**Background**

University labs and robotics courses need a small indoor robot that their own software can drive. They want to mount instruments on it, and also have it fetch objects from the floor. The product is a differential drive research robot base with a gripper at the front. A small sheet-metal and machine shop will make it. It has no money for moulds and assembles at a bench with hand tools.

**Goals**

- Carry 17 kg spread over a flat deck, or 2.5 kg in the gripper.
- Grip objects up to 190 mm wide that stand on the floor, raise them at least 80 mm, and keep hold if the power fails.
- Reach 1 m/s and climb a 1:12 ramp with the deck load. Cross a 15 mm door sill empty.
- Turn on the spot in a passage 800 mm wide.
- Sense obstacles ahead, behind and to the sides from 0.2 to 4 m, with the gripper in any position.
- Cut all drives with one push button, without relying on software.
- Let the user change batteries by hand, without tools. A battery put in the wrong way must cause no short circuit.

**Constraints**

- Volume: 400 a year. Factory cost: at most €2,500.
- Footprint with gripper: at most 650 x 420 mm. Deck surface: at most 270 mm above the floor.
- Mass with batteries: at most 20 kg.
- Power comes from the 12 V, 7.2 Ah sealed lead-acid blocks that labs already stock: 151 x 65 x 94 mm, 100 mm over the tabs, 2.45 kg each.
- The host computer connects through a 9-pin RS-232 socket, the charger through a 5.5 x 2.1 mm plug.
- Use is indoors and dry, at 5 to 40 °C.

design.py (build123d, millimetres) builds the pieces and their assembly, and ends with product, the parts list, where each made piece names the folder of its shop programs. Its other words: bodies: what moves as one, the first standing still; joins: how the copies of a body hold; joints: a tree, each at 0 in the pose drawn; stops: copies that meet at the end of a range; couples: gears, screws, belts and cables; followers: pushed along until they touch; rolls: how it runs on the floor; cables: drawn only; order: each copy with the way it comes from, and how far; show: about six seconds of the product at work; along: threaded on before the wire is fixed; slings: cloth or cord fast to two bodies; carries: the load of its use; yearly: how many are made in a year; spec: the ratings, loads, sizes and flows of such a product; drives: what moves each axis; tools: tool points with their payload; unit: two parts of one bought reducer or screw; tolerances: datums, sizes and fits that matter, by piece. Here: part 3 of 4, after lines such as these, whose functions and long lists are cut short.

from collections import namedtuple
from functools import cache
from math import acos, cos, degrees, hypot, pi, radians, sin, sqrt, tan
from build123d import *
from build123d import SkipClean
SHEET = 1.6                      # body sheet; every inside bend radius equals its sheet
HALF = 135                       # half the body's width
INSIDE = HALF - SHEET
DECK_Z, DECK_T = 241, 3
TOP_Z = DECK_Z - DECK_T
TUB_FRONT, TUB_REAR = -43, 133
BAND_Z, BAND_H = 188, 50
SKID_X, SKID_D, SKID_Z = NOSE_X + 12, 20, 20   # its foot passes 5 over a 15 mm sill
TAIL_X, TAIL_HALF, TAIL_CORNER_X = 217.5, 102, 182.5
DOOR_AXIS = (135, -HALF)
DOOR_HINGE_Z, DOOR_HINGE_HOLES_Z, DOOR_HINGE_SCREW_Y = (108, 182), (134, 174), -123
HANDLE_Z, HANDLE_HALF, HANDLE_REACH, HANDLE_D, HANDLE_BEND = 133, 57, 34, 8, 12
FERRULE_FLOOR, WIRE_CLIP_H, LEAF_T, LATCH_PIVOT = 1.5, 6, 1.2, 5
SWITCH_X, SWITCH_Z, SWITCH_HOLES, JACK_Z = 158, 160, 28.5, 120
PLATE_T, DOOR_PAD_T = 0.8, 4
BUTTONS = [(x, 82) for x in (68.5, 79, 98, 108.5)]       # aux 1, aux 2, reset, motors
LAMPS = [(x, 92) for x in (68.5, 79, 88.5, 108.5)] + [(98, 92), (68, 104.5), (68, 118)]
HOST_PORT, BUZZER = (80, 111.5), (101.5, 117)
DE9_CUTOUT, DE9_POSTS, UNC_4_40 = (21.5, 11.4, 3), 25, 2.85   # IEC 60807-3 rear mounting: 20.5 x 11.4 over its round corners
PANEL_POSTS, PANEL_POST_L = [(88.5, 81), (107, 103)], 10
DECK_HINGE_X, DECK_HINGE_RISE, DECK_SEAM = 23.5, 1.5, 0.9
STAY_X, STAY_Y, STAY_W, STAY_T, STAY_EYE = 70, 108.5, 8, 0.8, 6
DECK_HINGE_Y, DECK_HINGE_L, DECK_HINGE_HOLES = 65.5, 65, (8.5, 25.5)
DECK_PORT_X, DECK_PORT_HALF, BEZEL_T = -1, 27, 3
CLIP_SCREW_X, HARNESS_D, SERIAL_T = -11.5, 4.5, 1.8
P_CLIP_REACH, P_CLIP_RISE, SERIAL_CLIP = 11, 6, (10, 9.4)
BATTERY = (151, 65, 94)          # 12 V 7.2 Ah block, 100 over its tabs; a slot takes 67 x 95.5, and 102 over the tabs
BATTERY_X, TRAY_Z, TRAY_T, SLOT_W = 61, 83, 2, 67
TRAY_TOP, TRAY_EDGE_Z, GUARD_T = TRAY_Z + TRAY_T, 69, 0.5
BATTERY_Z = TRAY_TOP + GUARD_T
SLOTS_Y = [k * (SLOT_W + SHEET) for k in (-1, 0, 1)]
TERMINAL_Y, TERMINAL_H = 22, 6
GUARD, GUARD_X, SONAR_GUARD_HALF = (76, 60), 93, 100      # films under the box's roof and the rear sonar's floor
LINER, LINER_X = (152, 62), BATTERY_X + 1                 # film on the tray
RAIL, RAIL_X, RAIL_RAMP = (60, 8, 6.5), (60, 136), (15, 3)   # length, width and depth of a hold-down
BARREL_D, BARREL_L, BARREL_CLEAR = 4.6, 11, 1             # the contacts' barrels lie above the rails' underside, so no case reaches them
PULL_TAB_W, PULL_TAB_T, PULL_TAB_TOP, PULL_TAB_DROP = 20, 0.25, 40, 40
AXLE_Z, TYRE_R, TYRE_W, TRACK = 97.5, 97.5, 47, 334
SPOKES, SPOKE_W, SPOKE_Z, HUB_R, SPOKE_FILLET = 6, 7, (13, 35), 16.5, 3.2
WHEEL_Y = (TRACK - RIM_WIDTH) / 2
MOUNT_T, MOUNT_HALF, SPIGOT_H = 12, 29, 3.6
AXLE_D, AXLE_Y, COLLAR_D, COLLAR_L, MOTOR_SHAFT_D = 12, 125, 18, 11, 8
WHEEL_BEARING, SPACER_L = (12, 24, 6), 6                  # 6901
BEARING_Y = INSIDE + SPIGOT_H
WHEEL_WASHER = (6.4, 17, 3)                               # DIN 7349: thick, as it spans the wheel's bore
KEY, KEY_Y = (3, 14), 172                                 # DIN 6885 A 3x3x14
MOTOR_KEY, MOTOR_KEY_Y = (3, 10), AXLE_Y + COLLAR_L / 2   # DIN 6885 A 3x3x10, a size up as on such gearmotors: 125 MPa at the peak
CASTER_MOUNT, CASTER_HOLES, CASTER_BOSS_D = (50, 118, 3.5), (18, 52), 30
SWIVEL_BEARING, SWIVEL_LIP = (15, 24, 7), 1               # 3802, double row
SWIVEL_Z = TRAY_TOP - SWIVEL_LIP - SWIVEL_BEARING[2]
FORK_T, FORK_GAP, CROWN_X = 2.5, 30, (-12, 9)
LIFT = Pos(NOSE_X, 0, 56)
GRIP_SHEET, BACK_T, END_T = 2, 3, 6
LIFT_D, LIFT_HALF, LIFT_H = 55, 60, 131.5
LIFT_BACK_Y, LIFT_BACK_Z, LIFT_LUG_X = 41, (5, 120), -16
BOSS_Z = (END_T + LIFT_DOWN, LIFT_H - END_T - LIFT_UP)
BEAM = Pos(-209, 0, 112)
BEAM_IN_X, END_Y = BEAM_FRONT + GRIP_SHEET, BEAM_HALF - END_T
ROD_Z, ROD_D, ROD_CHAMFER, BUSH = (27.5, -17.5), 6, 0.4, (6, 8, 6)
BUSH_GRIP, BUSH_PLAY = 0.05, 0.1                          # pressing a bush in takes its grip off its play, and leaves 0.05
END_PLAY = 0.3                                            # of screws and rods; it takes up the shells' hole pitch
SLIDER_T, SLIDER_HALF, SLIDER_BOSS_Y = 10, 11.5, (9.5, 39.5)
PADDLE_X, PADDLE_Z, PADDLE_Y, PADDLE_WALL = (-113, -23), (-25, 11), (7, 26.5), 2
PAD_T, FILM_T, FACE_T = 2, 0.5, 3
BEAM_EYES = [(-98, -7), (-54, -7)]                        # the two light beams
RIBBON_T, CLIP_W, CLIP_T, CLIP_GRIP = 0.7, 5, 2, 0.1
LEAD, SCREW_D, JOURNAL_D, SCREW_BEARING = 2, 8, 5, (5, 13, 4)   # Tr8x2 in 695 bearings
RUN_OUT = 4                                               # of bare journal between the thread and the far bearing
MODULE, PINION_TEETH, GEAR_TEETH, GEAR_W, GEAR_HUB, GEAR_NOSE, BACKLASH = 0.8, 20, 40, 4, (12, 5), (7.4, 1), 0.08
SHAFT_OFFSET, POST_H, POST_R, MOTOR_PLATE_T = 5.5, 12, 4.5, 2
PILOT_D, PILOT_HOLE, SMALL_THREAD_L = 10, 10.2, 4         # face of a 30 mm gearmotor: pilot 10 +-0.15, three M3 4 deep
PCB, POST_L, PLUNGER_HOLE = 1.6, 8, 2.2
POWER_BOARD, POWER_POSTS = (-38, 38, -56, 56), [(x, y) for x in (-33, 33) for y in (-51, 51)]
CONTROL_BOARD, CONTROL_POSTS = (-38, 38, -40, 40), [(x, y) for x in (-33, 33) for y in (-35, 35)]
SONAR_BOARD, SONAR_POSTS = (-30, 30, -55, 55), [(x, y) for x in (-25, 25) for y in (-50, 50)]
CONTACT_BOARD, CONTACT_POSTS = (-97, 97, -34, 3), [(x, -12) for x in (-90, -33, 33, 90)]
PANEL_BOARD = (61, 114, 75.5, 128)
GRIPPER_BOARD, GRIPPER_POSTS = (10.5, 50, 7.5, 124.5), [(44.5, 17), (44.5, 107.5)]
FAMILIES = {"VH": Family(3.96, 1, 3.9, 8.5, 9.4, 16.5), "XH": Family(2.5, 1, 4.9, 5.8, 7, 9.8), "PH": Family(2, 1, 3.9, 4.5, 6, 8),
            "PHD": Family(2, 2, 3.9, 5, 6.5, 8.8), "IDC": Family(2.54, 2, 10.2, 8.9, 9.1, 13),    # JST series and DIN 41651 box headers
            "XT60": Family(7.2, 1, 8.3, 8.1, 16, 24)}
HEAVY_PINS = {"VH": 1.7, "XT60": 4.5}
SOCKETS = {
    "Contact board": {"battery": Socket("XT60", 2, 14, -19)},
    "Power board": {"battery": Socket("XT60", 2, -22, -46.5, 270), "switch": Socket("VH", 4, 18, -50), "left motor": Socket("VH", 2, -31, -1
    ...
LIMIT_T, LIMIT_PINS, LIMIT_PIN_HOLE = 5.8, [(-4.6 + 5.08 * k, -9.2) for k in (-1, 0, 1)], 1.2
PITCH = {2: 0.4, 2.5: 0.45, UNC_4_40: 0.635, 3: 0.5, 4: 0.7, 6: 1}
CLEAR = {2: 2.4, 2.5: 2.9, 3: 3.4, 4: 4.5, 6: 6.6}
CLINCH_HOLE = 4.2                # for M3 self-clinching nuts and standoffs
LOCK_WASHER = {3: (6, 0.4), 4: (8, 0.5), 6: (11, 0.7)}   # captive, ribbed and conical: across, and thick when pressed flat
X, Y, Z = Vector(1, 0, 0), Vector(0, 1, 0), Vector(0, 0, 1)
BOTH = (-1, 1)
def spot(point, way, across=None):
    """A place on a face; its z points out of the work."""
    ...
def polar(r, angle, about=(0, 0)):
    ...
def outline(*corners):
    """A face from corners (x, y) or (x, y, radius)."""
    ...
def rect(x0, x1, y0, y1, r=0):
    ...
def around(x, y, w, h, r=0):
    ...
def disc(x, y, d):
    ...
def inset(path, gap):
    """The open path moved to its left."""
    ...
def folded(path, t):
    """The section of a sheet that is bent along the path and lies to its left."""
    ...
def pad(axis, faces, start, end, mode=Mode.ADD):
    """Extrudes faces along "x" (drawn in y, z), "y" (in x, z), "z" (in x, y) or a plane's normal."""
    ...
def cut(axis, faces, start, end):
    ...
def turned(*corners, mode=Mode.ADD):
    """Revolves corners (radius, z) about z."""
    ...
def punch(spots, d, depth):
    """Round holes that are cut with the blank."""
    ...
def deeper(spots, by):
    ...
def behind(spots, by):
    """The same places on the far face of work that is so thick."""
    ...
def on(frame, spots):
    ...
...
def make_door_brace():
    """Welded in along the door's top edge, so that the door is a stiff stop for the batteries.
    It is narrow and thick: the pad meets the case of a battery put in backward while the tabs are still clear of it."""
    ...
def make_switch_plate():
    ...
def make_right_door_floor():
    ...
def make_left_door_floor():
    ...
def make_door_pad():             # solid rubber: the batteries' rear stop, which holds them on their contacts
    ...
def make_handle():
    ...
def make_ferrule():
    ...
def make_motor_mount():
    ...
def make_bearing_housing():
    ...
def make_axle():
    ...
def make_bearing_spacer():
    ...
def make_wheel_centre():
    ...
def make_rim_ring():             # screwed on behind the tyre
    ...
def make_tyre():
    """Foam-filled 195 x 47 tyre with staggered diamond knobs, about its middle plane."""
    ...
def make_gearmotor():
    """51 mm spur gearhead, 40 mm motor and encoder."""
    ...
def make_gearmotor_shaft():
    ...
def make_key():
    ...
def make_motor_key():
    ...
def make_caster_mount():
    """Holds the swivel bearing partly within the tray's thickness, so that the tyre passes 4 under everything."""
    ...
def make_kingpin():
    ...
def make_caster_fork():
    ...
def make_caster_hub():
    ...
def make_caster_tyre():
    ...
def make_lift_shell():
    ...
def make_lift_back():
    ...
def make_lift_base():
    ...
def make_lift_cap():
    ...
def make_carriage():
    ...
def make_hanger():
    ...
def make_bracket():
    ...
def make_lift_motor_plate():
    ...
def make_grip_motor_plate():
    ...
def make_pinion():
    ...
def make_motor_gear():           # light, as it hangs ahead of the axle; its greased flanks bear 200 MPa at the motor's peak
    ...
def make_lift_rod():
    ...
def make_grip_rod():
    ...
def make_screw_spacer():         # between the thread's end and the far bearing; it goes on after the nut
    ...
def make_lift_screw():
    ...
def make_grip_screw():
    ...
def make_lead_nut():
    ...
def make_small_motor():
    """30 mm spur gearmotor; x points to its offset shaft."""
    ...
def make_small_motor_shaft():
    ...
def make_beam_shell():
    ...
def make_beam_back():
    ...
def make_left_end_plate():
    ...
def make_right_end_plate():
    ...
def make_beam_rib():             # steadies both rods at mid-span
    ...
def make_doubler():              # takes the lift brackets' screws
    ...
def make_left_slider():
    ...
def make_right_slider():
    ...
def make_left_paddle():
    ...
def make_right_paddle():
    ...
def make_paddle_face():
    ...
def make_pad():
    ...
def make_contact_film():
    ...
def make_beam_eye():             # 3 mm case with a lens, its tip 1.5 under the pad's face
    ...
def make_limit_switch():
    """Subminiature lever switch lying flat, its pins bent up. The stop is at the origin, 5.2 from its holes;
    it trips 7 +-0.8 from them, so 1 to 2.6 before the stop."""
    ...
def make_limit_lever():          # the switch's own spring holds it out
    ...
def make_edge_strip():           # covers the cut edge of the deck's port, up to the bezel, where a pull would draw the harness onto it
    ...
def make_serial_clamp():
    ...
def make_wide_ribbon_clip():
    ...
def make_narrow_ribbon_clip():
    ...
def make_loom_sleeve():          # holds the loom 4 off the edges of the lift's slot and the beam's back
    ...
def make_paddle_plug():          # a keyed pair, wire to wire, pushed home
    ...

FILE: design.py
# ================================================================ boards
def bare_board(face, posts, name=None, holes=()):
    """A board with its mounting holes, the holes of its heavy pins, and further holes as (places, diameter)."""
    with BuildPart() as board:
        pad("z", face, 0, PCB)
        punch(upright(posts, PCB), 3.2, PCB)
        for s in (s for s in SOCKETS.get(name, {}).values() if s.family in HEAVY_PINS):
            pins = [polar(FAMILIES[s.family].pitch * (k - (s.ways - 1) / 2), s.turn, (s.x, s.y)) for k in range(s.ways)]
            punch(upright(pins, PCB), HEAVY_PINS[s.family], PCB)
        for places, d in holes:
            punch(places, d, PCB)
    return board.part


def make_power_board():
    return bare_board(rect(*POWER_BOARD, 2), POWER_POSTS, "Power board")


def make_controller_board():
    return bare_board(rect(*CONTROL_BOARD, 2), CONTROL_POSTS)


def make_sonar_board():
    return bare_board(rect(*SONAR_BOARD, 2), SONAR_POSTS)


def make_contact_board():
    return bare_board(rect(*CONTACT_BOARD, 2), CONTACT_POSTS, "Contact board", [(PLUNGERS, PLUNGER_HOLE)])


def make_panel_board():
    x0, x1, y0, y1 = PANEL_BOARD
    return bare_board(outline((x0, y0, 1), (x1, y0, 1), (x1, y1 - 11), (x1 - 11, y1), (x0, y1, 1)), PANEL_POSTS)


def make_gripper_board():
    x0, x1, y0, y1 = GRIPPER_BOARD
    lug = LIFT_BACK_Y - 6
    face = outline((x0, y0), (lug, y0), (lug, 11, 1), (x1, 11, 1), (x1, 113.5, 1), (lug, 113.5, 1), (lug, y1), (x0, y1))
    return bare_board(face, GRIPPER_POSTS, holes=[(LIFT_SWITCH_SCREWS, 2.2), ([BOARD_CLIP], 2.7), (each(LIFT_SWITCHES, upright(LIMIT_PINS, LIMIT_T + PCB)), LIMIT_PIN_HOLE)])


# ================================================================ other bought units
def make_sonar_case():
    """Electrostatic transducer, 43 across; z = 0 is the band's outer face."""
    with BuildPart() as case:
        turned((0, -9.6), (18, -9.6), (18, -3.6), (21.5, -3.6), (21.5, -SHEET), (19.35, -SHEET), (19.35, 2.6, 1.2), (17.6, 2.6), (17.6, 1.6), (0, 1.6))
        pad("z", [around(s * 4, 0, 2.8, 0.5) for s in BOTH], -14, -9.6)
    return case.part

def make_sonar_mesh():
    pitch = 2.2
    centres = [((i + j % 2 / 2) * pitch, j * pitch * sqrt(3) / 2) for i in range(-9, 9) for j in range(-9, 10)]
    holes = [Wire.make_polygon([polar(0.85, 90 * k, c) for k in range(4)]) for c in centres if hypot(*c) < 16.4]
    with BuildPart() as mesh:
        pad("z", Face(Wire.make_circle(17.6), holes), 1.6, 2.3)
    return mesh.part


def make_battery():
    length, width, height = BATTERY
    top = height + TERMINAL_H
    with BuildPart() as battery:
        pad("z", rect(0, length, -width / 2, width / 2, 3), 0, height)
        for y in (-TERMINAL_Y, TERMINAL_Y):                                    # 6.3 mm tabs
            pad("y", outline((8, height), (8.8, height), (8.8, top - 0.8), (17, top - 0.8), (17, top), (8, top)), y - 3.15, y + 3.15)
    return battery.part


def make_pull_tab():             # stuck on a battery's lid, hanging down behind it
    end, top, t = BATTERY[0], BATTERY[2], PULL_TAB_T
    path = [(end - PULL_TAB_TOP, top), (end, top), (end, top - PULL_TAB_DROP + 8), (end + 3, top - PULL_TAB_DROP)]
    with BuildPart() as tab:
        pad("y", outline(*path, *inset(path, t)[::-1]), -PULL_TAB_W / 2, PULL_TAB_W / 2)
    return tab.part


def make_plunger():              # drawn as the battery holds it, pressed in by 4 of its 6.5
    with BuildPart() as plunger:
        reach = BATTERY_X + 8 - CONTACT.position.X
        turned((0, 0), (BARREL_D / 2, 0), (BARREL_D / 2, BARREL_L), (1.5, BARREL_L), (1.5, reach, 0.8), (0, reach))
    return plunger.part


def knuckles(axis, length, r, fixed):
    """Three knuckles about an axis: the fixed leaf has the outer two and the pin."""
    third = length / 6
    if fixed:
        cut(axis, disc(0, 0, 2 * r + 0.4), -third - 0.1, third + 0.1)
        for s in BOTH:
            pad(axis, disc(0, 0, 2 * r), s * (third + 0.1), s * length / 2)
        pad(axis, disc(0, 0, r), -third - 0.1, third + 0.1)
    else:
        for s in BOTH:
            cut(axis, disc(0, 0, 2 * r + 0.4), s * third, s * length / 2)
        pad(axis, disc(0, 0, 2 * r), -third, third)
        cut(axis, disc(0, 0, r + 0.08), -third, third)


def deck_leaf(side):
    under = -DECK_HINGE_RISE - DECK_T
    with BuildPart() as leaf:
        section = [(0.8, 0), (1.8, 0), (1.8, under), (14, under), (14, under - LEAF_T), (0.8, under - LEAF_T)]
        pad("y", outline(*[(side * x, z) for x, z in section]), -DECK_HINGE_L / 2, DECK_HINGE_L / 2)
        knuckles("y", DECK_HINGE_L, 1.8, side < 0)
        punch(upright([(side * DECK_HINGE_HOLES[0], s * DECK_HINGE_HOLES[1]) for s in BOTH], under), CLEAR[3], LEAF_T)
    return leaf.part


def make_deck_hinge_leaf():
    return deck_leaf(-1)


def make_deck_hinge_flap():
    return deck_leaf(1)


DOOR_HINGE, DOOR_HINGE_L = Pos(*DOOR_AXIS, sum(DOOR_HINGE_Z) / 2), DOOR_HINGE_Z[1] - DOOR_HINGE_Z[0]


def make_door_hinge_leaf():      # bought undrilled; two clinch nuts go into it
    with BuildPart() as leaf:
        pad("z", rect(TUB_REAR - DOOR_AXIS[0], 0, 0, 18), -DOOR_HINGE_L / 2, DOOR_HINGE_L / 2)
        knuckles("z", DOOR_HINGE_L, 2, True)
        punch(on(DOOR_HINGE.inverse(), deeper(DOOR_HINGE_SCREWS, SHEET)), CLINCH_HOLE, 2)
    return leaf.part


def make_door_hinge_flap():
    wall = -INSIDE - DOOR_AXIS[1]
    with BuildPart() as flap:
        pad("z", outline((0.6, 0), (2, 0), (2, wall), (15, wall), (15, wall + LEAF_T), (0.6, wall + LEAF_T)), -DOOR_HINGE_L / 2, DOOR_HINGE_L / 2)
        knuckles("z", DOOR_HINGE_L, 2, False)
        punch(on(DOOR_HINGE.inverse(), deeper(DOOR_STUDS, -SHEET - LEAF_T)), CLEAR[3], LEAF_T)
    return flap.part


def make_latch_base():
    with BuildPart() as base:
        pad("y", rect(-19, 8, -5, 5, 1), 0, 1.5)
        pad("z", outline((-2.5, 1.5), (4, 1.5), (2.5, LATCH_PIVOT + 2.5, 2), (-2.5, LATCH_PIVOT + 2.5, 2)), -5, 5)
        pad("z", disc(0, LATCH_PIVOT, 2), -6.5, 6.5)
        punch(on(LATCH.inverse(), LATCH_SCREWS), CLEAR[3], 1.5)
    return base.part


def make_latch_lever():
    with BuildPart() as lever:
        pad("z", outline((-2.5, 2.5, 2), (12, 3.5), (20, 7.2), (38, 7.2), (38, 1), (39.2, 1), (39.2, 8.4, 1.2), (24, 8.4), (14, 10.5, 20), (-2.5, 9.5, 1)), -6.5, 6.5)
        cut("z", outline((-4, 0), (22, 0), (22, 7.2), (14, 9.3), (-4, 8.3)), -5.2, 5.2)
        cut("z", disc(0, LATCH_PIVOT, 2.08), -6.5, 6.5)
    return lever.part


def make_latch_keeper():
    with BuildPart() as keeper:
        pad("z", outline((23, 0), (38, 0), (38, 6.8, 0.5), (23, 6.8, 2)), -5, 5)
        punch(on(LATCH.inverse(), deeper(KEEPER_SCREWS, SHEET)), 3, 5.8)
    return keeper.part


def make_power_switch():
    with BuildPart() as switch:
        pad("z", around(0, 0, 11, 35, 1), -2, 0)
        pad("z", around(0, 0, 11, 22), -11, -2)
        pad("z", [around(0, s * 5, 4.8, 0.8) for s in BOTH], -17, -11)
        pad("z", around(0, -3.5, 6, 6, 0.5), 0, 9)
        punch(upright([(0, s * SWITCH_HOLES / 2) for s in BOTH]), 3, 2)
    return switch.part


def make_jack():
    with BuildPart() as jack:
        turned((0, -13), (3.25, -13), (3.25, -8), (4, -8), (4, 0), (5, 0), (5, 2), (2.85, 2), (2.85, -7), (1, -7), (1, 1), (0, 1))
    return jack.part


PANEL_GAP = PANEL_POST_L - SHEET


def make_button():
    with BuildPart() as button:
        pad("z", around(0, 0, 7, 7), 0, 7)
        turned((0, 7), (3, 7), (3, PANEL_POST_L + 7, 0.8), (0, PANEL_POST_L + 7))
    return button.part


def make_lamp():
    with BuildPart() as lamp:
        turned((0, 0), (2.9, 0), (2.9, 6.4), (2.5, 6.4), (2.5, 14, 2.4), (0, 14))
    return lamp.part


def d_socket(base, flange):
    """DE-9 shell on a flange, with its nine contacts."""
    pad("z", around(0, 0, 12.5, 31, 1), base, flange)
    pad("z", d_shell(17.4, 8.4, 2.2), flange, flange + 6)
    punch(upright([(-1.4, 2.77 * k) for k in range(-2, 3)] + [(1.4, 2.77 * (k + 0.5)) for k in range(-2, 2)], flange + 6), 1.1, 4)
    punch(deeper(JACK_POSTS, -flange), UNC_4_40, flange - base)


def make_host_socket():
    with BuildPart() as socket:
        d_socket(0, PANEL_GAP)
    return socket.part


def make_jack_post():            # takes the 4-40 thumbscrew of a DE-9 plug
    with BuildPart() as post:
        pad("z", hexagon(4.75), 0, 4.8)
        pad("z", disc(0, 0, UNC_4_40), -6.35, 0)
        punch([Pos(0, 0, 4.8)], UNC_4_40, 4)
    return post.part


def make_serial_plug():
    with BuildPart() as plug:
        d_socket(0, 3)
        pad("z", around(0, 0, 11, 21, 1), -9, 0)
    return plug.part


def make_round_plug():
    """Saddle clamp with two screws, back shell, and the ribbed coupling ring."""
    ribs = [c for z in (37, 39, 41) for c in ((14.5, z), (13.9, z + 0.5), (14.5, z + 1))]
    with BuildPart() as plug:
        turned((0, 0), (10, 0, 1), (10, 6), (8.5, 7), (9, 12), (12, 24), (12, 28), (13.5, 28, 1), (13.5, 33), (12.5, 33), (12.5, 35), (14.5, 35, 1), *ribs, (14.5, 44), (0, 44))
        pad("z", around(0, 0, 28, 6, 1), 0.5, 5.5)
        pad("y", [disc(s * 11.7, 3, 4) for s in BOTH], -4.5, 4.5)
    return plug.part


def make_round_plug_face():
    with BuildPart() as face:
        turned((0, 44), (14.5, 44), (14.5, 47, 1), (12.6, 47), (12.6, 44.5), (10.8, 44.5), (10.8, 48), (0, 48))
        punch(upright([(0, 0)] + [polar(4.2, 45 * k) for k in range(8)] + [polar(8.2, 24 * k) for k in range(15)], 48), 2, 3.5)
    return face.part


def make_hank_band():
    with BuildPart() as band:
        pad("x", around(0, 0, 14.5, 13.5, 4.2), -1.5, 1.5)
        cut("x", around(0, 0, 12.1, 11.1, 3), -1.5, 1.5)
    return band.part


def make_connector(family, ways):
    """A keyed board header with its plug pushed home."""
    f = FAMILIES[family]
    length = f.pitch * (ways / f.rows - 1) + f.margin
    with BuildPart() as connector:
        pad("z", around(0, 0, length, f.width), 0, f.header)
        pad("z", [around(0, 0, length - 1.6, f.width - 2), around(0, -f.width / 2 + 1, 3, 2)], f.header, f.mated)
    return connector.part


def make_wire_clip():
    with BuildPart() as clip:
        turned((1.7, 0), (5, 0), (5, WIRE_CLIP_H), (1.7, WIRE_CLIP_H))
        pad("y", folded([(3, WIRE_CLIP_H - 1.5), (6, WIRE_CLIP_H - 1.5), (12, 9), (18, 7.5), (24, 0.2), (29, 1.2)], 1.5), -4.5, 4.5)
    return clip.part


def p_clip(bore):
    with BuildPart() as clip:
        pad("y", [rect(-4, P_CLIP_REACH, 0, 2), disc(P_CLIP_REACH, P_CLIP_RISE, bore + 2.4)], -4.5, 4.5)
        cut("y", disc(P_CLIP_REACH, P_CLIP_RISE, bore), -4.5, 4.5)
        punch([Pos(0, 0, 2)], CLEAR[3], 2)
    return clip.part


def make_p_clip():
    return p_clip(9.6)


def make_harness_clamp():        # grips the round plug's two leads just under the deck's port
    return p_clip(2 * HARNESS_D - 2 * CLIP_GRIP)


# ================================================================ standard parts
def ring(bore, outside, length):
    with BuildPart() as part:
        turned((bore / 2, 0), (outside / 2, 0), (outside / 2, length), (bore / 2, length))
    return part.part


def race(size, inner):
    bore, outside, width = size
    split = bore + 0.32 * (outside - bore)
    return ring(bore, split, width) if inner else ring(split + 0.5, outside, width)


@cache
def standard(name):
    """A fastener by its catalogue name."""
    kind, size = name.split()
    d, length = [float(v) for v in size.lstrip("M").split("x") + ["0"]][:2]
    r, tip = d / 2, 0.12 * d
    shank = [(0, -length), (r - tip, -length), (r, tip - length)]
    with BuildPart() as part:
        if kind == "ISO7380":
            top = 0.55 * d
            turned(*shank, (r, 0), (0.95 * d, 0), (0.95 * d, 0.15 * top), (0.72 * d, 0.8 * top, 0.6 * d), (0.4 * d, top), (0, top))
            cut("z", hexagon(0.64 * d), top - 0.35 * d, top)
        elif kind == "SEMS":     # a button head screw that bears on its captive lock washer
            across, t = LOCK_WASHER[d]
            add(standard(f"ISO7380 {size}").moved(Pos(0, 0, t)))
            pad("z", disc(0, 0, across), 0, t)
        elif kind == "ISO10642":
            turned(*shank, (r, -0.62 * d), (1.12 * d, 0), (0, 0))
            cut("z", hexagon(0.64 * d), -0.44 * d, 0)
        elif kind == "ISO4762":
            head = {2: 1.9, 3: 2.75, 4: 3.5}[d]
            turned(*shank, (r, 0), (head, 0), (head, d), (0, d))
            cut("z", hexagon(0.78 * d), 0.45 * d, d)
        elif kind == "ISO4017":
            turned(*shank, (r, 0), (0, 0))
            pad("z", hexagon(10), 0, 4)
        elif kind == "ISO4026":
            turned(*shank, (r, 0), (0, 0))
            cut("z", hexagon(r), -0.39 * length, 0)
        elif kind in ("ISO4032", "ISO4035"):
            flats, height = {2: (4, 1.6), 2.5: (5, 2), 3: (5.5, 2.4), 4: (7, 3.2), 6: (10, 5.2), 8: (13, 4)}[d]
            pad("z", hexagon(flats), 0, height)
            cut("z", disc(0, 0, d), 0, height)
        elif kind == "CLINCH":
            turned((r, -0.9), (CLINCH_HOLE / 2, -0.9), (CLINCH_HOLE / 2, 0), (3.15, 0), (3.15, 1.5), (r, 1.5))
        elif kind == "STANDOFF":
            add(ring(d, CLINCH_HOLE, length))
        else:                    # studs and dowel pins
            turned((0, 0), (r, 0), (r, length - tip), (r - tip, length), (0, length))
    return part.part


def each(frames, spots):
    return [f * s for f in frames for s in spots]


def posts(frame, points, length=POST_L):
    return on(frame, upright(points, -length))


def set_screw(r, length, z):
    return spot((r + length, 0, z), X)


def post_screws(frame, points):
    return on(frame, upright(points, PCB))


# Every fastener: its catalogue name, then its sets by what they hold. Set screws, wheel bolts, plain nuts and
# the screws of motors, mounts, housings, caster, hangers and brackets go in with medium threadlocker.
# Where a screw carries load through one thin sheet, it stretches too little by itself, and has a captive lock washer.
FASTENERS = {
    "Button screw M2.5x6": ("ISO7380 M2.5x6", {
        "carriage clip": on(LIFT, deeper([CARRIAGE_CLIP], -CLIP_T)), "board clip": on(LIFT * GRIPPER_PCB, behind([BOARD_CLIP], PCB)),
        **{f"{side} clip": on(BEAM, deeper([SLIDER_CLIPS[k], LEDGE_CLIPS[k]], -CLIP_T)) for k, side in enumerate(("left", "right"))}}),
    "Button screw M3x5": ("ISO7380 M3x5", {
        "lift motor": on(DRIVES[0] * MOTOR_FACE, upright(SMALL_MOTOR_HOLES, MOTOR_PLATE_T)),
        "grip motor": on(DRIVES[1] * MOTOR_FACE, upright(SMALL_MOTOR_HOLES, MOTOR_PLATE_T))}),
    "Button screw M3x6": ("ISO7380 M3x6", {
        "panels": PANEL_SCREWS, "switch": SWITCH_SCREWS, "stay": deeper([STAY_SCREW], -STAY_T),
        "power board": post_screws(POWER, POWER_POSTS), "controller": post_screws(CONTROL, CONTROL_POSTS),
        "front sonar board": post_screws(SONAR_PCBS[0], SONAR_POSTS), "rear sonar board": post_screws(SONAR_PCBS[1], SONAR_POSTS),
        "contact board": behind(on(CONTACT, upright(CONTACT_POSTS)), 0), "panel board": behind(on(PANEL_PCB, upright(PANEL_POSTS)), 0),
        "gripper board": post_screws(LIFT * GRIPPER_PCB, GRIPPER_POSTS),
        "left face": on(BEAM, FACE_SCREWS[-1]), "right face": on(BEAM, FACE_SCREWS[1])}),
    "Button screw M3x8": ("ISO7380 M3x8", {
        "gripper": on(LIFT, GRIPPER_SCREWS), "side clips": SIDE_CLIP_SCREWS, "rods": on(BEAM, ROD_SCREWS),
        "lift posts": on(LIFT, LIFT_POST_SCREWS), "grip posts": on(BEAM, GRIP_POST_SCREWS), "hangers": on(LIFT, each(HANGERS, HANGER_SCREWS)),
        **{f"ring {k}": on(rim, RING_SCREWS) for k, rim in enumerate(along_axis(ROTORS, WHEEL_Y), 1)}}),
    "Button screw M3x12": ("ISO7380 M3x12", {
        "deck clip": DECK_CLIP_SCREWS, "wire clip": deeper(TUB_DECK_SCREWS[:1], -WIRE_CLIP_H),
        "lift nut": on(LIFT * LIFT_NUT, NUT_SCREWS), "left nut": on(BEAM * GRIP_NUTS[0], NUT_SCREWS), "right nut": on(BEAM * GRIP_NUTS[1], NUT_SCREWS),
        "left tongue": on(BEAM, TONGUE_SCREWS[-1]), "right tongue": on(BEAM, TONGUE_SCREWS[1])}),
    "Button screw M4x10": ("ISO7380 M4x10", {"handle": HANDLE_SCREWS}),
    "Button screw M4x16": ("ISO7380 M4x16", {"housings": each(AXES, HOUSING_SCREWS)}),
    "Screw with lock washer M3x6": ("SEMS M3x6", {
        "nose floor": NOSE_FLOOR_SCREWS, "nose tabs": NOSE_TAB_SCREWS, "shelves": on(SONARS[0], SHELF_SCREWS), "rear sonar": on(SONARS[1], SONAR_SCREWS),
        "box feet": FOOT_SCREWS, "tray": TRAY_SCREWS, "door hinge": DOOR_HINGE_SCREWS, "door floors": DOOR_FLOOR_SCREWS, "latch": LATCH_SCREWS, "keeper": KEEPER_SCREWS}),
    "Screw with lock washer M4x10": ("SEMS M4x10", {"mount feet": each(AXES, MOUNT_FOOT_SCREWS)}),
    "Screw with lock washer M6x10": ("SEMS M6x10", {"kingpin": behind([KINGPIN], FORK_T)}),
    "Screw with lock washer M6x16": ("SEMS M6x16", {"nose skid": [SKID_SCREW]}),
    "Cap screw M2x10": ("ISO4762 M2x10", {"lift switches": on(LIFT * GRIPPER_PCB, LIFT_SWITCH_SCREWS), "open switch": on(BEAM, OPEN_SWITCH_SCREWS)}),
    "Cap screw M3x6": ("ISO4762 M3x6", {"brackets": [BEAM * b * BRACKET_SCREW for b in BRACKETS]}),
    "Cap screw M4x12": ("ISO4762 M4x12", {"left motor": on(AXES[0], MOTOR_SCREWS), "right motor": on(AXES[1], MOTOR_SCREWS)}),
    "Countersunk screw M2.5x5": ("ISO10642 M2.5x5", {"doubler": on(BEAM, DOUBLER_SPOTS), "lift front": on(LIFT, LIFT_FRONT_SCREWS)}),
    "Countersunk screw M2.5x8": ("ISO10642 M2.5x8", {
        "lift shell": on(LIFT, LIFT_SIDE_SCREWS[0] + LIFT_SIDE_SCREWS[1]),
        "beam shell": on(BEAM, END_SCREWS[-1] + END_SCREWS[1] + RIB_FRONT_SCREWS), "beam back": on(BEAM, RIB_BACK_SCREWS), "beam clips": on(BEAM, BEAM_CLIP_SCREWS)}),
    "Countersunk screw M3x8": ("ISO10642 M3x8", {
        "front deck": RIM_DECK_SCREWS + TUB_DECK_SCREWS[1:2], "rear deck": TUB_DECK_SCREWS[2:],
        "deck leaves": LEAF_SCREWS[-1], "deck flaps": LEAF_SCREWS[1], "lift back": on(LIFT, LIFT_BACK_SCREWS[0] + LIFT_BACK_SCREWS[1])}),
    "Countersunk screw M3x12": ("ISO10642 M3x12", {"bracket feet": on(BEAM, each(BRACKETS, BRACKET_FOOT_SCREWS))}),
    "Wheel bolt": ("ISO4017 M6x16", {"wheel bolts": along_axis(ROTORS, WHEEL_Y + SPOKE_Z[1] + WHEEL_WASHER[2])}),
    "Caster bolt": ("ISO4017 M6x45", {"caster bolt": [CASTER_BOLT]}),
    "Set screw M3x4": ("ISO4026 M3x4", {
        "pinion sets": each(DRIVES, [PINION * set_screw(JOURNAL_D / 2 - 0.5, 4, GEAR_HUB[1] / 2)]),
        "gear sets": each(DRIVES, [GEAR * set_screw(JOURNAL_D / 2 - 1, 4, GEAR_HUB[1] / 2)])}),
    "Nut M2": ("ISO4032 M2", {"lift switch nuts": on(LIFT * GRIPPER_PCB, behind(LIFT_SWITCH_SCREWS, PCB + LIMIT_T))}),
    "Nut M2.5": ("ISO4032 M2.5", {"beam clip nuts": on(BEAM, deeper(TOP_CLIPS + FLOOR_CLIPS, -CLIP_T)), "board clip nut": on(LIFT * GRIPPER_PCB, deeper([BOARD_CLIP], -CLIP_T))}),
    "Nut M3": ("ISO4032 M3", {
        "leaf nuts": behind(LEAF_SCREWS[-1], DECK_T + LEAF_T), "flap nuts": behind(LEAF_SCREWS[1], DECK_T + LEAF_T),
        "door hinge nuts": deeper(DOOR_STUDS, -SHEET - LEAF_T), "side clip nuts": behind(SIDE_CLIP_SCREWS, SHEET + 2),
        "deck clip nut": deeper([HARNESS_CLAMP], -2), "stay nut": deeper([STAY_STUD], -DECK_T - STAY_T)}),
    "Nut M4": ("ISO4032 M4", {"caster nuts": deeper(CASTER_STUDS, -TRAY_T - CASTER_MOUNT[2])}),
    "Nut M6": ("ISO4032 M6", {"caster bolt nut": behind([CASTER_BOLT], FORK_GAP + 2 * FORK_T)}),
    "Jack nut": ("ISO4035 M8x1", {"jack nut": behind([JACK], PLATE_T + SHEET)}),
    "Clinch nut M3": ("CLINCH M3", {
        "in Chassis-1": behind(TUB_DECK_SCREWS, DECK_T + SHEET) + behind(LATCH_SCREWS, 1.5 + SHEET) + behind(on(SONARS[0], SHELF_SCREWS), 2 * SHEET),
        "in Panel frame-1": behind(PANEL_SCREWS[:4], 2 * SHEET), "in Panel frame-2": behind(PANEL_SCREWS[4:], 2 * SHEET),
        "in Nose-1": behind(NOSE_FLOOR_SCREWS, 2 * SHEET) + behind(on(LIFT, GRIPPER_SCREWS), BACK_T + SHEET),
        "in Sonar floor-1": behind(NOSE_TAB_SCREWS, 2 * SHEET),
        "in Sonar floor-2": behind(on(SONARS[1], SONAR_SCREWS), 2 * SHEET) + behind([STAY_SCREW], SHEET), "in Sonar rim-1": behind(RIM_DECK_SCREWS, DECK_T + SHEET),
        "in Battery box-1": behind(FOOT_SCREWS, 2 * SHEET), "in Battery tray-1": behind(TRAY_SCREWS, SHEET + TRAY_T + 0.05),
        "in Left door floor-1": behind(DOOR_FLOOR_SCREWS[:2], 2 * SHEET), "in Right door floor-1": behind(DOOR_FLOOR_SCREWS[2:], 2 * SHEET),
        "in Door hinge leaf-1": behind(DOOR_HINGE_SCREWS, SHEET + 2)}),
    "Standoff M3x6": ("STANDOFF M3x6", {"on Battery box-1 face": behind(on(CONTACT, upright(CONTACT_POSTS)), -PCB - 6)}),
    "Standoff M3x8": ("STANDOFF M3x8", {
        "on Battery box-1": posts(POWER, POWER_POSTS) + posts(CONTROL, CONTROL_POSTS), "on Sonar floor-1": posts(SONAR_PCBS[0], SONAR_POSTS),
        "on Sonar floor-2": posts(SONAR_PCBS[1], SONAR_POSTS), "on Lift back-1": posts(LIFT * GRIPPER_PCB, GRIPPER_POSTS)}),
    "Standoff M3x10": ("STANDOFF M3x10", {"on User panel-1": behind(on(PANELS[0], upright(PANEL_POSTS, SHEET)), 0)}),
    "Standoff M3x22": ("STANDOFF M3x22", {f"on Paddle face-{k}": on(BEAM, deeper(FACE_SCREWS[s], PADDLE_Y[1] - PAD_T - FILM_T)) for k, s in enumerate(BOTH, 1)}),
    "Stud M3x8": ("STUD M3x8", {"on Door-1": DOOR_STUDS}),
    "Deck stud": ("STUD M3x8", {"on Rear deck-1": [STAY_STUD]}),
    "Stud M4x10": ("STUD M4x10", {"on Battery tray-1": CASTER_STUDS}),
    "Pilot pin": ("ISO2338 3x8", {"pins": on(LIFT, behind(GRIPPER_PINS, 0))}),
}
SETS = {}                        # set: [(copy, place)]
for piece, (_, sets) in FASTENERS.items():
    listed = [(name, place) for name, places in sets.items() for place in places]
    for number, (name, place) in enumerate(listed, 1):
        SETS.setdefault(name, []).append((f"{piece}-{number}", place))


def fitted(piece):
    name, sets = FASTENERS[piece]
    return copies(standard(name), [place for places in sets.values() for place in places])


def plugged(piece):
    socket = CONNECTORS[piece][0][2]
    return copies(make_connector(socket.family, socket.ways), [place for *_, place in CONNECTORS[piece]])


def copies(shape, places):
    return [shape.moved(place) for place in places]


if __name__ == "__main__":
    wheel_bearings = [p for r in ROTORS for k in (0, 1) for p in along_axis([r], BEARING_Y + k * (WHEEL_BEARING[2] + SPACER_L))]
    spans = list(zip(DRIVES, (LIFT_H - 2 * END_T, 2 * END_Y)))
    screw_bearings = [d * Pos(0, 0, z) for d, far in spans for z in (-SCREW_BEARING[2], far)]
    bushes = [LIFT * rod * Pos(0, 0, z) for rod in LIFT_RODS for z in (BOSS_Z[0], BOSS_Z[1] - BUSH[2])]
    bushes += [BEAM * spot((0, s * y, z), s * Y) for s in BOTH for z in ROD_Z for y in (SLIDER_BOSS_Y[0], SLIDER_BOSS_Y[1] - BUSH[2])]
    batteries = upright([(BATTERY_X, y) for y in SLOTS_Y], BATTERY_Z)
    eyes = {s: [BEAM * spot((x, s * (PAD_T + FILM_T + FACE_T), z), -s * Y) for x, z in BEAM_EYES] for s in BOTH}
    button, lamp, eye, lead_nut, small_motor, small_shaft = make_button(), make_lamp(), make_beam_eye(), make_lead_nut(), make_small_motor(), make_small_motor_shaft()
    buttons, lamps = on(PANEL_PCB, upright(BUTTONS, PCB)), on(PANEL_PCB, upright(LAMPS, PCB))

    assembly = Compound(children=[
        Location() * make_chassis(),  # Chassis-1
        *copies(make_panel_frame(), FRAMES),  # Panel frame
        PANELS[0] * make_user_panel(),  # User panel-1
        PANELS[1] * make_blank_panel(),  # Blank panel-1
        Location() * make_nose(),  # Nose-1
        Pos(SKID_X, 0, SKID_Z) * make_nose_skid(),  # Nose skid-1
        *copies(make_sonar_band(), SONARS),  # Sonar band
        *copies(make_sonar_floor(), SONARS),  # Sonar floor
        *copies(make_sonar_rim(), SONARS),  # Sonar rim
        *copies(make_sonar_case(), each(SONARS, FACETS)),  # Sonar case
        *copies(make_sonar_mesh(), each(SONARS, FACETS)),  # Sonar mesh
        Location() * make_front_deck(),  # Front deck-1
        Location() * make_rear_deck(),  # Rear deck-1
        *copies(make_deck_hinge_leaf(), DECK_HINGES),  # Deck hinge leaf
        *copies(make_deck_hinge_flap(), DECK_HINGES),  # Deck hinge flap
        Pos(0, 0, DECK_Z) * make_cable_bezel(),  # Cable bezel-1
        TUB_DECK_SCREWS[0] * Rot(0, 0, 172) * make_wire_clip(),  # Wire clip-1
        *copies(make_p_clip(), behind(SIDE_CLIP_SCREWS, SHEET)),  # P-clip

        Pos(DECK_PORT_X, 0, TOP_Z) * make_edge_strip(),  # Edge strip-1
        SERIAL_CLAMP * make_serial_clamp(),  # Serial clamp-1
        HARNESS_CLAMP * make_harness_clamp(),  # Harness clamp-1
        Location() * make_deck_stay(),  # Deck stay-1
        PLUG * make_round_plug(),  # Round plug-1
        PLUG * make_round_plug_face(),  # Round plug face-1
        SERIAL_PLUG * make_serial_plug(),  # Serial plug-1
        HANK * make_hank_band(),  # Hank band-1
        Location() * make_battery_box(),  # Battery box-1
        Location() * make_battery_tray(),  # Battery tray-1
        *copies(make_divider(), [spot((0, s * (SLOT_W + SHEET) / 2 + SHEET / 2, TRAY_TOP), -Y, X) for s in BOTH]),  # Divider
        *copies(make_terminal_guard(), upright([(GUARD_X, y) for y in SLOTS_Y], BAND_Z - GUARD_T)),  # Terminal guard
        SONARS[1] * make_sonar_guard(),  # Sonar guard-1
        *copies(make_tray_liner(), upright([(LINER_X, y) for y in SLOTS_Y], TRAY_TOP)),  # Tray liner
        *copies(make_battery_rail(), [spot((x, y + RAIL[1] / 2, BAND_Z - GUARD_T), -Y, X) for x in RAIL_X for y in SLOTS_Y]),  # Battery rail
        *copies(make_battery(), batteries),  # Battery
        *copies(make_pull_tab(), batteries),  # Pull tab
        CONTACT * make_contact_board(),  # Contact board-1
        *copies(make_plunger(), on(CONTACT, PLUNGERS)),  # Battery contact
        POWER * make_power_board(),  # Power board-1
        CONTROL * make_controller_board(),  # Controller board-1
        *copies(make_sonar_board(), SONAR_PCBS),  # Sonar board
        PANEL_PCB * make_panel_board(),  # Panel board-1
        *copies(button, buttons[:2]),  # Aux button
        buttons[2] * button,  # Reset button-1
        buttons[3] * button,  # Motors button-1
        *copies(lamp, lamps[:4]),  # Red lamp
        lamps[4] * lamp,  # Green lamp-1
        *copies(lamp, lamps[5:]),  # Amber lamp
        PANEL_PCB * Pos(*HOST_PORT, PCB) * make_host_socket(),  # Host socket-1
        *copies(make_jack_post(), on(PANELS[0] * Pos(*HOST_PORT, SHEET), JACK_POSTS)),  # Jack post
        Location() * make_door(),  # Door-1
        Location() * make_door_brace(),  # Door brace-1
        Location() * make_left_door_floor(),  # Left door floor-1
        Location() * make_right_door_floor(),  # Right door floor-1
        spot((TAIL_X - SHEET, 0, 167), -X, Y) * make_door_pad(),  # Door pad-1
        DOOR_HINGE * make_door_hinge_leaf(),  # Door hinge leaf-1
        DOOR_HINGE * make_door_hinge_flap(),  # Door hinge flap-1
        spot((0, -HALF, 0), -Y, X) * make_switch_plate(),  # Switch plate-1
        SWITCH * make_power_switch(),  # Power switch-1
        JACK * make_jack(),  # Charge socket-1
        Pos(TAIL_X + FERRULE_FLOOR, 0, HANDLE_Z) * make_handle(),  # Handle-1
        *copies(make_ferrule(), behind(HANDLE_SCREWS, SHEET)),  # Ferrule
        LATCH * make_latch_base(),  # Latch base-1
        LATCH * make_latch_lever(),  # Latch lever-1
        LATCH * make_latch_keeper(),  # Latch keeper-1
        CASTER * make_caster_mount(),  # Caster mount-1
        CASTER * Pos(0, 0, SWIVEL_Z) * race(SWIVEL_BEARING, True),  # Swivel bearing inner ring-1
        CASTER * Pos(0, 0, SWIVEL_Z) * race(SWIVEL_BEARING, False),  # Swivel bearing outer ring-1
        KINGPIN * make_kingpin(),  # Kingpin-1
        CASTER_WHEEL * Pos(0, 0, -FORK_GAP / 2) * ring(6.2, 8, FORK_GAP),  # Caster tube-1
        CASTER * make_caster_fork(),  # Caster fork-1
        CASTER_WHEEL * make_caster_hub(),  # Caster hub-1
        CASTER_WHEEL * make_caster_tyre(),  # Caster tyre-1
        *copies(make_motor_mount(), AXES),  # Motor mount
        *copies(make_gearmotor(), AXES),  # Drive motor
        *copies(make_gearmotor_shaft(), ROTORS),  # Drive motor shaft
        *copies(make_motor_key(), along_axis(ROTORS, MOTOR_KEY_Y)),  # Motor key
        *copies(make_bearing_housing(), along_axis(AXES, HALF)),  # Bearing housing
        *copies(make_axle(), along_axis(ROTORS, AXLE_Y)),  # Axle
        *copies(race(WHEEL_BEARING, True), wheel_bearings),  # Wheel bearing inner ring
        *copies(race(WHEEL_BEARING, False), wheel_bearings),  # Wheel bearing outer ring
        *copies(make_bearing_spacer(), [b * Pos(0, 0, WHEEL_BEARING[2]) for b in wheel_bearings]),  # Bearing spacer
        *copies(make_key(), along_axis(ROTORS, KEY_Y)),  # Key
        *copies(make_wheel_centre(), along_axis(ROTORS, WHEEL_Y)),  # Wheel centre
        *copies(make_rim_ring(), along_axis(ROTORS, WHEEL_Y)),  # Rim ring
        *copies(make_tyre(), along_axis(ROTORS, TRACK / 2)),  # Tyre
        *copies(ring(*WHEEL_WASHER), along_axis(ROTORS, WHEEL_Y + SPOKE_Z[1])),  # Wheel washer
        LIFT * make_lift_shell(),  # Lift shell-1
        LIFT * make_lift_back(),  # Lift back-1
        LIFT * make_lift_base(),  # Lift base-1
        LIFT * make_lift_cap(),  # Lift cap-1
        LIFT * make_carriage(),  # Carriage-1
        *copies(make_lift_rod(), on(LIFT, deeper(LIFT_RODS, 4 - END_T))),  # Lift rod
        DRIVES[0] * make_lift_screw(),  # Lift screw-1
        LIFT * LIFT_NUT * lead_nut,  # Lift nut-1
        DRIVES[0] * make_lift_motor_plate(),  # Lift motor plate-1
        DRIVES[0] * MOTOR_FACE * small_motor,  # Lift motor-1
        DRIVES[0] * MOTOR_SHAFT * small_shaft,  # Lift motor shaft-1
        LIFT * GRIPPER_PCB * make_gripper_board(),  # Gripper board-1
        *copies(make_hanger(), on(LIFT, HANGERS)),  # Hanger
        *copies(make_bracket(), on(BEAM, BRACKETS)),  # Bracket
        BEAM * make_beam_shell(),  # Beam shell-1
        BEAM * make_beam_back(),  # Beam back-1
        BEAM * make_left_end_plate(),  # Left end plate-1
        BEAM * make_right_end_plate(),  # Right end plate-1
        BEAM * make_beam_rib(),  # Beam rib-1
        BEAM * make_doubler(),  # Doubler-1
        *copies(make_grip_rod(), [BEAM * spot((0, END_PLAY - END_Y - 4, z), Y) for z in ROD_Z]),  # Grip rod
        DRIVES[1] * make_grip_screw(),  # Grip screw-1
        BEAM * GRIP_NUTS[0] * lead_nut,  # Left grip nut-1
        BEAM * GRIP_NUTS[1] * lead_nut,  # Right grip nut-1
        DRIVES[1] * make_grip_motor_plate(),  # Grip motor plate-1
        DRIVES[1] * MOTOR_FACE * small_motor,  # Grip motor-1
        DRIVES[1] * MOTOR_SHAFT * small_shaft,  # Grip motor shaft-1
        *copies(make_pinion(), each(DRIVES, [PINION])),  # Pinion
        *copies(make_motor_gear(), each(DRIVES, [GEAR])),  # Motor gear
        *copies(make_screw_spacer(), [d * Pos(0, 0, far - RUN_OUT) for d, far in spans]),  # Screw spacer
        *copies(race(SCREW_BEARING, True), screw_bearings),  # Screw bearing inner ring
        *copies(race(SCREW_BEARING, False), screw_bearings),  # Screw bearing outer ring
        *copies(ring(BUSH[0] + BUSH_PLAY, BUSH[1] + BUSH_GRIP, BUSH[2]), bushes),  # Bush
        *copies(make_limit_switch(), LIMIT_SWITCHES),  # Limit switch
        *copies(make_limit_lever(), LIMIT_SWITCHES),  # Limit lever
        BEAM * make_left_slider(),  # Left slider-1
        BEAM * make_right_slider(),  # Right slider-1
        BEAM * make_left_paddle(),  # Left paddle-1
        BEAM * make_right_paddle(),  # Right paddle-1
        *copies(make_paddle_face(), [paddle_layer(s, PAD_T + FILM_T, FACE_T) for s in BOTH]),  # Paddle face
        *copies(make_contact_film(), [paddle_layer(s, PAD_T, FILM_T) for s in BOTH]),  # Contact sensor
        *copies(make_pad(), [paddle_layer(s, 0, PAD_T) for s in BOTH]),  # Pad
        *copies(eye, eyes[-1]),  # Beam emitter
        *copies(eye, eyes[1]),  # Beam receiver
        *copies(make_wide_ribbon_clip(), on(LIFT, [CARRIAGE_CLIP, GRIPPER_PCB * BOARD_CLIP])),  # Wide ribbon clip
        *copies(make_narrow_ribbon_clip(), on(BEAM, TOP_CLIPS + FLOOR_CLIPS + SLIDER_CLIPS + LEDGE_CLIPS)),  # Narrow ribbon clip
        LIFT * LOOM_SLEEVE * make_loom_sleeve(),  # Loom sleeve-1
        *copies(make_paddle_plug(), on(BEAM, PADDLE_PLUGS)),  # Paddle plug
        *plugged("XT60 connector 2-way"),  # XT60 connector 2-way
        *plugged("VH connector 2-way"),  # VH connector 2-way
        *plugged("VH connector 4-way"),  # VH connector 4-way
        *plugged("XH connector 2-way"),  # XH connector 2-way
        *plugged("XH connector 4-way"),  # XH connector 4-way
        *plugged("XH connector 14-way"),  # XH connector 14-way
        *plugged("PH connector 2-way"),  # PH connector 2-way
        *plugged("PH connector 4-way"),  # PH connector 4-way
        *plugged("PH connector 10-way"),  # PH connector 10-way
        *plugged("PHD connector 12-way"),  # PHD connector 12-way
        *plugged("PHD connector 14-way"),  # PHD connector 14-way
        *plugged("IDC connector 10-way"),  # IDC connector 10-way
        *plugged("IDC connector 20-way"),  # IDC connector 20-way
        *fitted("Button screw M2.5x6"),  # Button screw M2.5x6
        *fitted("Button screw M3x5"),  # Button screw M3x5
        *fitted("Button screw M3x6"),  # Button screw M3x6
        *fitted("Button screw M3x8"),  # Button screw M3x8
        *fitted("Button screw M3x12"),  # Button screw M3x12
        *fitted("Button screw M4x10"),  # Button screw M4x10
        *fitted("Button screw M4x16"),  # Button screw M4x16
        *fitted("Screw with lock washer M3x6"),  # Screw with lock washer M3x6
        *fitted("Screw with lock washer M4x10"),  # Screw with lock washer M4x10
        *fitted("Screw with lock washer M6x10"),  # Screw with lock washer M6x10
        *fitted("Screw with lock washer M6x16"),  # Screw with lock washer M6x16
        *fitted("Cap screw M2x10"),  # Cap screw M2x10
        *fitted("Cap screw M3x6"),  # Cap screw M3x6
        *fitted("Cap screw M4x12"),  # Cap screw M4x12
        *fitted("Countersunk screw M2.5x5"),  # Countersunk screw M2.5x5
        *fitted("Countersunk screw M2.5x8"),  # Countersunk screw M2.5x8
        *fitted("Countersunk screw M3x8"),  # Countersunk screw M3x8
        *fitted("Countersunk screw M3x12"),  # Countersunk screw M3x12
        *fitted("Wheel bolt"),  # Wheel bolt
        *fitted("Caster bolt"),  # Caster bolt
        *fitted("Set screw M3x4"),  # Set screw M3x4
        *fitted("Nut M2"),  # Nut M2
        *fitted("Nut M2.5"),  # Nut M2.5
        *fitted("Nut M3"),  # Nut M3
        *fitted("Nut M4"),  # Nut M4
        *fitted("Nut M6"),  # Nut M6
        *fitted("Jack nut"),  # Jack nut
        *fitted("Clinch nut M3"),  # Clinch nut M3
        *fitted("Standoff M3x6"),  # Standoff M3x6
        *fitted("Standoff M3x8"),  # Standoff M3x8
        *fitted("Standoff M3x10"),  # Standoff M3x10
        *fitted("Standoff M3x22"),  # Standoff M3x22
        *fitted("Stud M3x8"),  # Stud M3x8
        *fitted("Deck stud"),  # Deck stud
        *fitted("Stud M4x10"),  # Stud M4x10
        *fitted("Pilot pin"),  # Pilot pin
    ])


# ================================================================ product
RED, BLACK, STEEL = "#dc3a22 paint", "#1b1a1c paint", "zinc steel"
ANODISED, BRIGHT = "#242124 anodised aluminium", "aluminium"
AL_SHEET, AL_BAR = "aluminium 5052-H32", "aluminium 6061-T6"


def made(material, finish, *names):
    return {n: {"folder": n.lower().replace(" ", "_"), "material": material, "finish": finish} for n in names}


def bought(name, finish, material, grams, **more):
    return {"bought": name, "finish": finish, "material": material, "grams": grams, **more}


def tapped(spots, d, depth):
    return [{"male": False, "d": d, "pitch": PITCH[d], "from": s.position, "to": (s * Pos(0, 0, -depth)).position} for s in spots]


def many(piece, last, first=1):
    return [f"{piece}-{k}" for k in range(first, last + 1)]


def held(*sets):
    return [copy for name in sets for copy, _ in SETS[name]]


def headers(board, under=False):
    return [f"{piece}-{k}" for piece, uses in CONNECTORS.items() for k, use in enumerate(uses, 1) if use[0] == board and use[2].under == under]


def put(names, way=None, travel=30):
    names = [names] if isinstance(names, str) else names
    return {"put": names, **({"from": way, "travel": travel} if way else {})}


def fit(name, travel=16, part=slice(None), inward=0):
    """Steps that put a set of fasteners in along their axes; standoffs, studs and pins come through from the far face."""
    ways = {}
    for copy, place in SETS[name][part]:
        way = place.z_axis.direction * (-1 if name.startswith("on ") else 1)
        ways.setdefault((tuple(round(v, 4) + 0 for v in way), inward and place.position.Y > 0), []).append(copy)
    if inward:
        return [{"put": names, "path": [travel * Vector(way), (-inward if right else inward) * Y, 200 * Z]} for (way, right), names in ways.items()]
    return [put(names, way, travel) for (way, _), names in ways.items()]


def group(name, *steps):
    return {"group": name, "steps": [s for step in steps for s in (step if isinstance(step, list) else [step])]}


def at(frame, x=0, y=0, z=0):
    return (frame * Pos(x, y, z)).position


def way_of(frame, x=0, y=0, z=1):
    return at(frame, x, y, z) - frame.position


GEARMOTOR = "DC gear motor 12 V 35 W, 51 mm, 38.3:1, with keyseat and 500-line encoder"
LIFT_MOTOR = GRIP_MOTOR = "DC gear motor 12 V 8 W, 30 mm, 35:1"
LIFT_SCREW, GRIP_SCREW = "lead screw Tr8x2 with flanged nut", "lead screw Tr8x2, right and left hand, with two flanged nuts"
CASTER_UNIT, LATCH_UNIT = "castor wheel 75 x 24, rubber tyre, plain bore on an axle tube for M6, 50 kg", "toggle latch with sprung claw, stainless"
SWIVEL_UNIT = "double-row angular contact ball bearing 3802-2RS C3, 15 x 24 x 7"
DECK_HINGE_UNIT, DOOR_HINGE_UNIT = "butt hinge 65 x 28", "butt hinge 74 x 32, zinc-plated mild steel"
SONAR_UNIT, LIMIT_UNIT, PLUG_UNIT = "electrostatic ultrasonic transducer 50 kHz, 43 mm", "subminiature lever limit switch 30 V 1 A, right-angle pins", "circular plug, 24 contacts"
SMALL_THREADS = tapped(upright(SMALL_MOTOR_HOLES), 3, SMALL_THREAD_L)

PIECES = {
    **made(AL_SHEET, RED, "Chassis", "Panel frame", "User panel", "Blank panel", "Nose", "Sonar band", "Sonar floor", "Sonar rim", "Door", "Door brace", "Left door floor", "Right door floor"),
    **made(AL_SHEET, BLACK, "Front deck", "Rear deck"),
    **made(AL_SHEET, BRIGHT, "Battery box", "Divider", "Lift motor plate", "Grip motor plate", "Rim ring"),
    **made("steel DC01", STEEL, "Battery tray"),
    **made(AL_SHEET, "#ece8dc paint", "Switch plate"),
    **made(AL_SHEET, ANODISED, "Lift shell", "Lift back", "Beam shell", "Beam back", "Beam rib", "Doubler", "Paddle face"),
    **made(AL_BAR, ANODISED, "Lift base", "Lift cap", "Bracket", "Left end plate", "Right end plate", "Left paddle", "Right paddle", "Ferrule"),
    **made(AL_BAR, BRIGHT, "Motor mount", "Bearing housing", "Caster mount", "Carriage", "Left slider", "Right slider"),
    **made(AL_BAR, "#e3a21a anodised aluminium", "Wheel centre"),
    **made("stainless steel 303", "stainless steel", "Axle", "Bearing spacer", "Kingpin", "Pinion", "Screw spacer"),
    **made("hardened shaft steel", "steel", "Lift rod", "Grip rod"),
    **made("mild steel S235", BLACK, "Handle", "Caster fork"), **made("steel C45", STEEL, "Hanger"),
    **made(AL_BAR, "#55524a anodised aluminium", "Motor gear"), **made("ABS", "black plastic", "Cable bezel", "Battery rail"),
    **made("PC", "black plastic", "Terminal guard", "Tray liner"), **made("PC", "clear", "Sonar guard"),
    **made("acetal (POM)", "black plastic", "Nose skid"),
    **made("rubber CR", "#3a3a3e rubber", "Door pad", "Pad"),   # neoprene: 70 Shore A on the door; soft on the paddles, friction 0.7 or more
    **made("FR4", "green", "Power board", "Controller board", "Sonar board", "Contact board", "Panel board", "Gripper board"),
    **{piece: {"bought": name, "finish": "blackened steel" if piece in ("Set screw M3x4", "Deck stud") else "stainless steel"} for piece, (name, _) in FASTENERS.items()},
    **{f"Screw with lock washer M{d}x{length}": bought(f"button head screw M{d}x{length} with captive ribbed lock washer", "stainless steel", "stainless steel", grams,
                                                       threads=[{**thread, "male": True} for thread in tapped([Pos()], d, length - LOCK_WASHER[d][1])])
       for d, length, grams in ((3, 6, 0.6), (4, 10, 1.6), (6, 10, 4), (6, 16, 5))},
    "Drive motor": bought(GEARMOTOR, STEEL, "steel", 530, threads=tapped(deeper(MOTOR_SCREWS, MOUNT_T - 5), 4, 8)),
    "Drive motor shaft": bought(GEARMOTOR, "steel", "steel", 11),
    "Wheel bearing inner ring": {"bought": "BEARING 6901"}, "Wheel bearing outer ring": {"bought": "BEARING 6901"},
    "Screw bearing inner ring": {"bought": "BEARING 695"}, "Screw bearing outer ring": {"bought": "BEARING 695"},
    "Key": bought("parallel key DIN 6885 A 3x3x14", "steel", "steel", 1), "Motor key": bought("parallel key DIN 6885 A 3x3x10", "steel", "steel", 0.7),
    "Wheel washer": bought("washer DIN 7349, 6.4 x 17 x 3", STEEL, "steel", 4.5),
    "Tyre": bought("foam-filled knobby tyre 195 x 47", "#2b2724 rubber", "rubber", 430),
    "Swivel bearing inner ring": bought(SWIVEL_UNIT, "steel", "steel", 4), "Swivel bearing outer ring": bought(SWIVEL_UNIT, "steel", "steel", 7),
    "Caster tube": bought(CASTER_UNIT, STEEL, "steel", 5),
    "Caster hub": bought(CASTER_UNIT, STEEL, "aluminium", 25), "Caster tyre": bought(CASTER_UNIT, "#3b3532 rubber", "rubber", 70),
    "Lift motor": bought(LIFT_MOTOR, STEEL, "steel", 105, threads=SMALL_THREADS), "Lift motor shaft": bought(LIFT_MOTOR, "steel", "steel", 2.6),
    "Grip motor": bought(GRIP_MOTOR, STEEL, "steel", 105, threads=SMALL_THREADS), "Grip motor shaft": bought(GRIP_MOTOR, "steel", "steel", 2.6),
    "Lift screw": bought(LIFT_SCREW, "stainless steel", "stainless steel", 36), "Lift nut": bought(LIFT_SCREW, "black plastic", "acetal (POM)", 2),
    "Grip screw": bought(GRIP_SCREW, "stainless steel", "stainless steel", 84),
    "Left grip nut": bought(GRIP_SCREW, "black plastic", "acetal (POM)", 2), "Right grip nut": bought(GRIP_SCREW, "black plastic", "acetal (POM)", 2),
    "Bush": bought("polymer plain bush 6 x 8 x 6", "#55524a plastic", "acetal (POM)", 0.2),
    "Limit switch": bought(LIMIT_UNIT, "black plastic", "PBT-GF30", 0.8),
    "Limit lever": bought(LIMIT_UNIT, "stainless steel", "stainless spring steel 301", 0.1),
    "Contact sensor": bought("force-sensing resistor film 87 x 31, self-adhesive", "black plastic", "PET", 1.5),
    "Beam emitter": bought("infrared LED 3 mm, lens +-13 degrees, 30 mW/sr at 20 mA, 0.03 W", "clear", "plastic", 0.1),
    "Beam receiver": bought("phototransistor 3 mm, lens +-13 degrees, daylight filter", "black plastic", "plastic", 0.1),
    "Sonar case": bought(SONAR_UNIT, "#4a3018 paint", "steel", 7), "Sonar mesh": bought(SONAR_UNIT, "brass", "steel", 1.5),
    "Battery": bought("sealed lead-acid battery 12 V 7.2 Ah", "#2a2a2c plastic", "ABS", 2450),
    "Pull tab": bought("self-adhesive pull tab 20 x 80", "white plastic", "PET", 0.6, flexible=True),
    "Battery contact": bought("spring-loaded battery contact 15 A, 6.5 mm stroke", "brass", "brass", 1.5),
    "Deck hinge leaf": bought(DECK_HINGE_UNIT, "stainless steel", "stainless steel", 11), "Deck hinge flap": bought(DECK_HINGE_UNIT, "stainless steel", "stainless steel", 9),
    "Door hinge leaf": bought(DOOR_HINGE_UNIT, STEEL, "steel", 22),   # softer than its clinch nuts
    "Door hinge flap": bought(DOOR_HINGE_UNIT, STEEL, "steel", 11),
    "Latch base": bought(LATCH_UNIT, "stainless steel", "stainless steel", 5), "Latch lever": bought(LATCH_UNIT, "stainless steel", "stainless steel", 7),
    "Latch keeper": bought("keeper for toggle latch", "stainless steel", "stainless steel", 5, threads=tapped(on(LATCH.inverse(), deeper(KEEPER_SCREWS, SHEET)), 3, 5.8)),
    "Power switch": bought("slide switch 12 V 3 A", "black plastic", "PA6", 8, threads=tapped(upright([(0, s * SWITCH_HOLES / 2) for s in BOTH]), 3, 2)),
    "Charge socket": {"bought": "JACK 5.5x2.1"},
    "Aux button": bought("push button 6 mm, board mount, 50 mA", "black plastic", "PA6", 1),
    "Reset button": bought("push button 6 mm, board mount, 50 mA", "#e8401c plastic", "PA6", 1),
    "Motors button": bought("push button 6 mm, board mount, 50 mA", "white plastic", "PA6", 1),
    "Red lamp": bought("red lamp, LED 5 mm on a spacer", "#c01010 plastic", "plastic", 0.4),
    "Green lamp": bought("green lamp, LED 5 mm on a spacer", "#6f9a55 plastic", "plastic", 0.4),
    "Amber lamp": bought("amber lamp, LED 5 mm on a spacer", "#f0a828 plastic", "plastic", 0.4),
    "Host socket": bought("DE-9 socket, upright board mount", STEEL, "steel", 7, threads=tapped(deeper(JACK_POSTS, -PANEL_GAP), UNC_4_40, PANEL_GAP)),
    "Jack post": bought("D-sub jack post 4-40 UNC", "nickel", "brass", 0.8, threads=[{**thread, "male": True} for thread in tapped([Pos()], UNC_4_40, 6.35)]),
    "Round plug": bought(PLUG_UNIT, "black plastic", "PA6", 22), "Round plug face": bought(PLUG_UNIT, "chrome", "zinc", 8),
    "Serial plug": bought("DE-9 plug for ribbon cable", "#5b7fa8 plastic", "PBT-GF30", 6),
    "Hank band": bought("rubber band, as a tie on the cable", "#d9a93c rubber", "rubber", 0.2),
    **{piece: bought(f"{piece}, keyed header and plug", {"IDC": "black", "XT60": "#e8c020"}.get(uses[0][2].family, "#eeeadc") + " plastic", "PA6",
                     round(uses[0][2].ways * FAMILIES[uses[0][2].family].pitch ** 2 / 16, 1)) for piece, uses in CONNECTORS.items()},
    "Wire clip": bought("nylon wire clip, screw mount", "white plastic", "PA6", 1), "P-clip": bought("nylon P-clip 10 mm", "white plastic", "PA6", 1),
    "Harness clamp": bought("nylon P-clip 9 mm", "white plastic", "PA6", 1),
    "Edge strip": bought("self-adhesive PVC edge strip, angle 3.5 x 2.5 x 0.5, 46 long", "black plastic", "PVC", 0.2),
    "Serial clamp": bought("nylon flat-cable clip 9 mm, screw mount", "white plastic", "PA6", 0.5),
    "Deck stay": bought("nylon webbing lid stay 8 wide, with two eyelets, 600 N", "black plastic", "PA6", 1.5, flexible=True),
    "Wide ribbon clip": bought("nylon flat-cable clip 8 mm, screw mount", "white plastic", "PA6", 0.2),
    "Narrow ribbon clip": bought("nylon flat-cable clip 4 mm, screw mount", "white plastic", "PA6", 0.1),
    "Loom sleeve": bought("PVC cable sleeve 3.5 x 0.4, 15 long, pressed flat", "black plastic", "PVC", 0.1),
    "Paddle plug": bought("wire-to-wire connector 4-way, 1.25 pitch, keyed", "#eeeadc plastic", "PA6", 0.3),
}

REAR_SCREWS = held("rear deck")
UNSCREWED, PLUGS_ASIDE = 10 * 360, (60, 160)
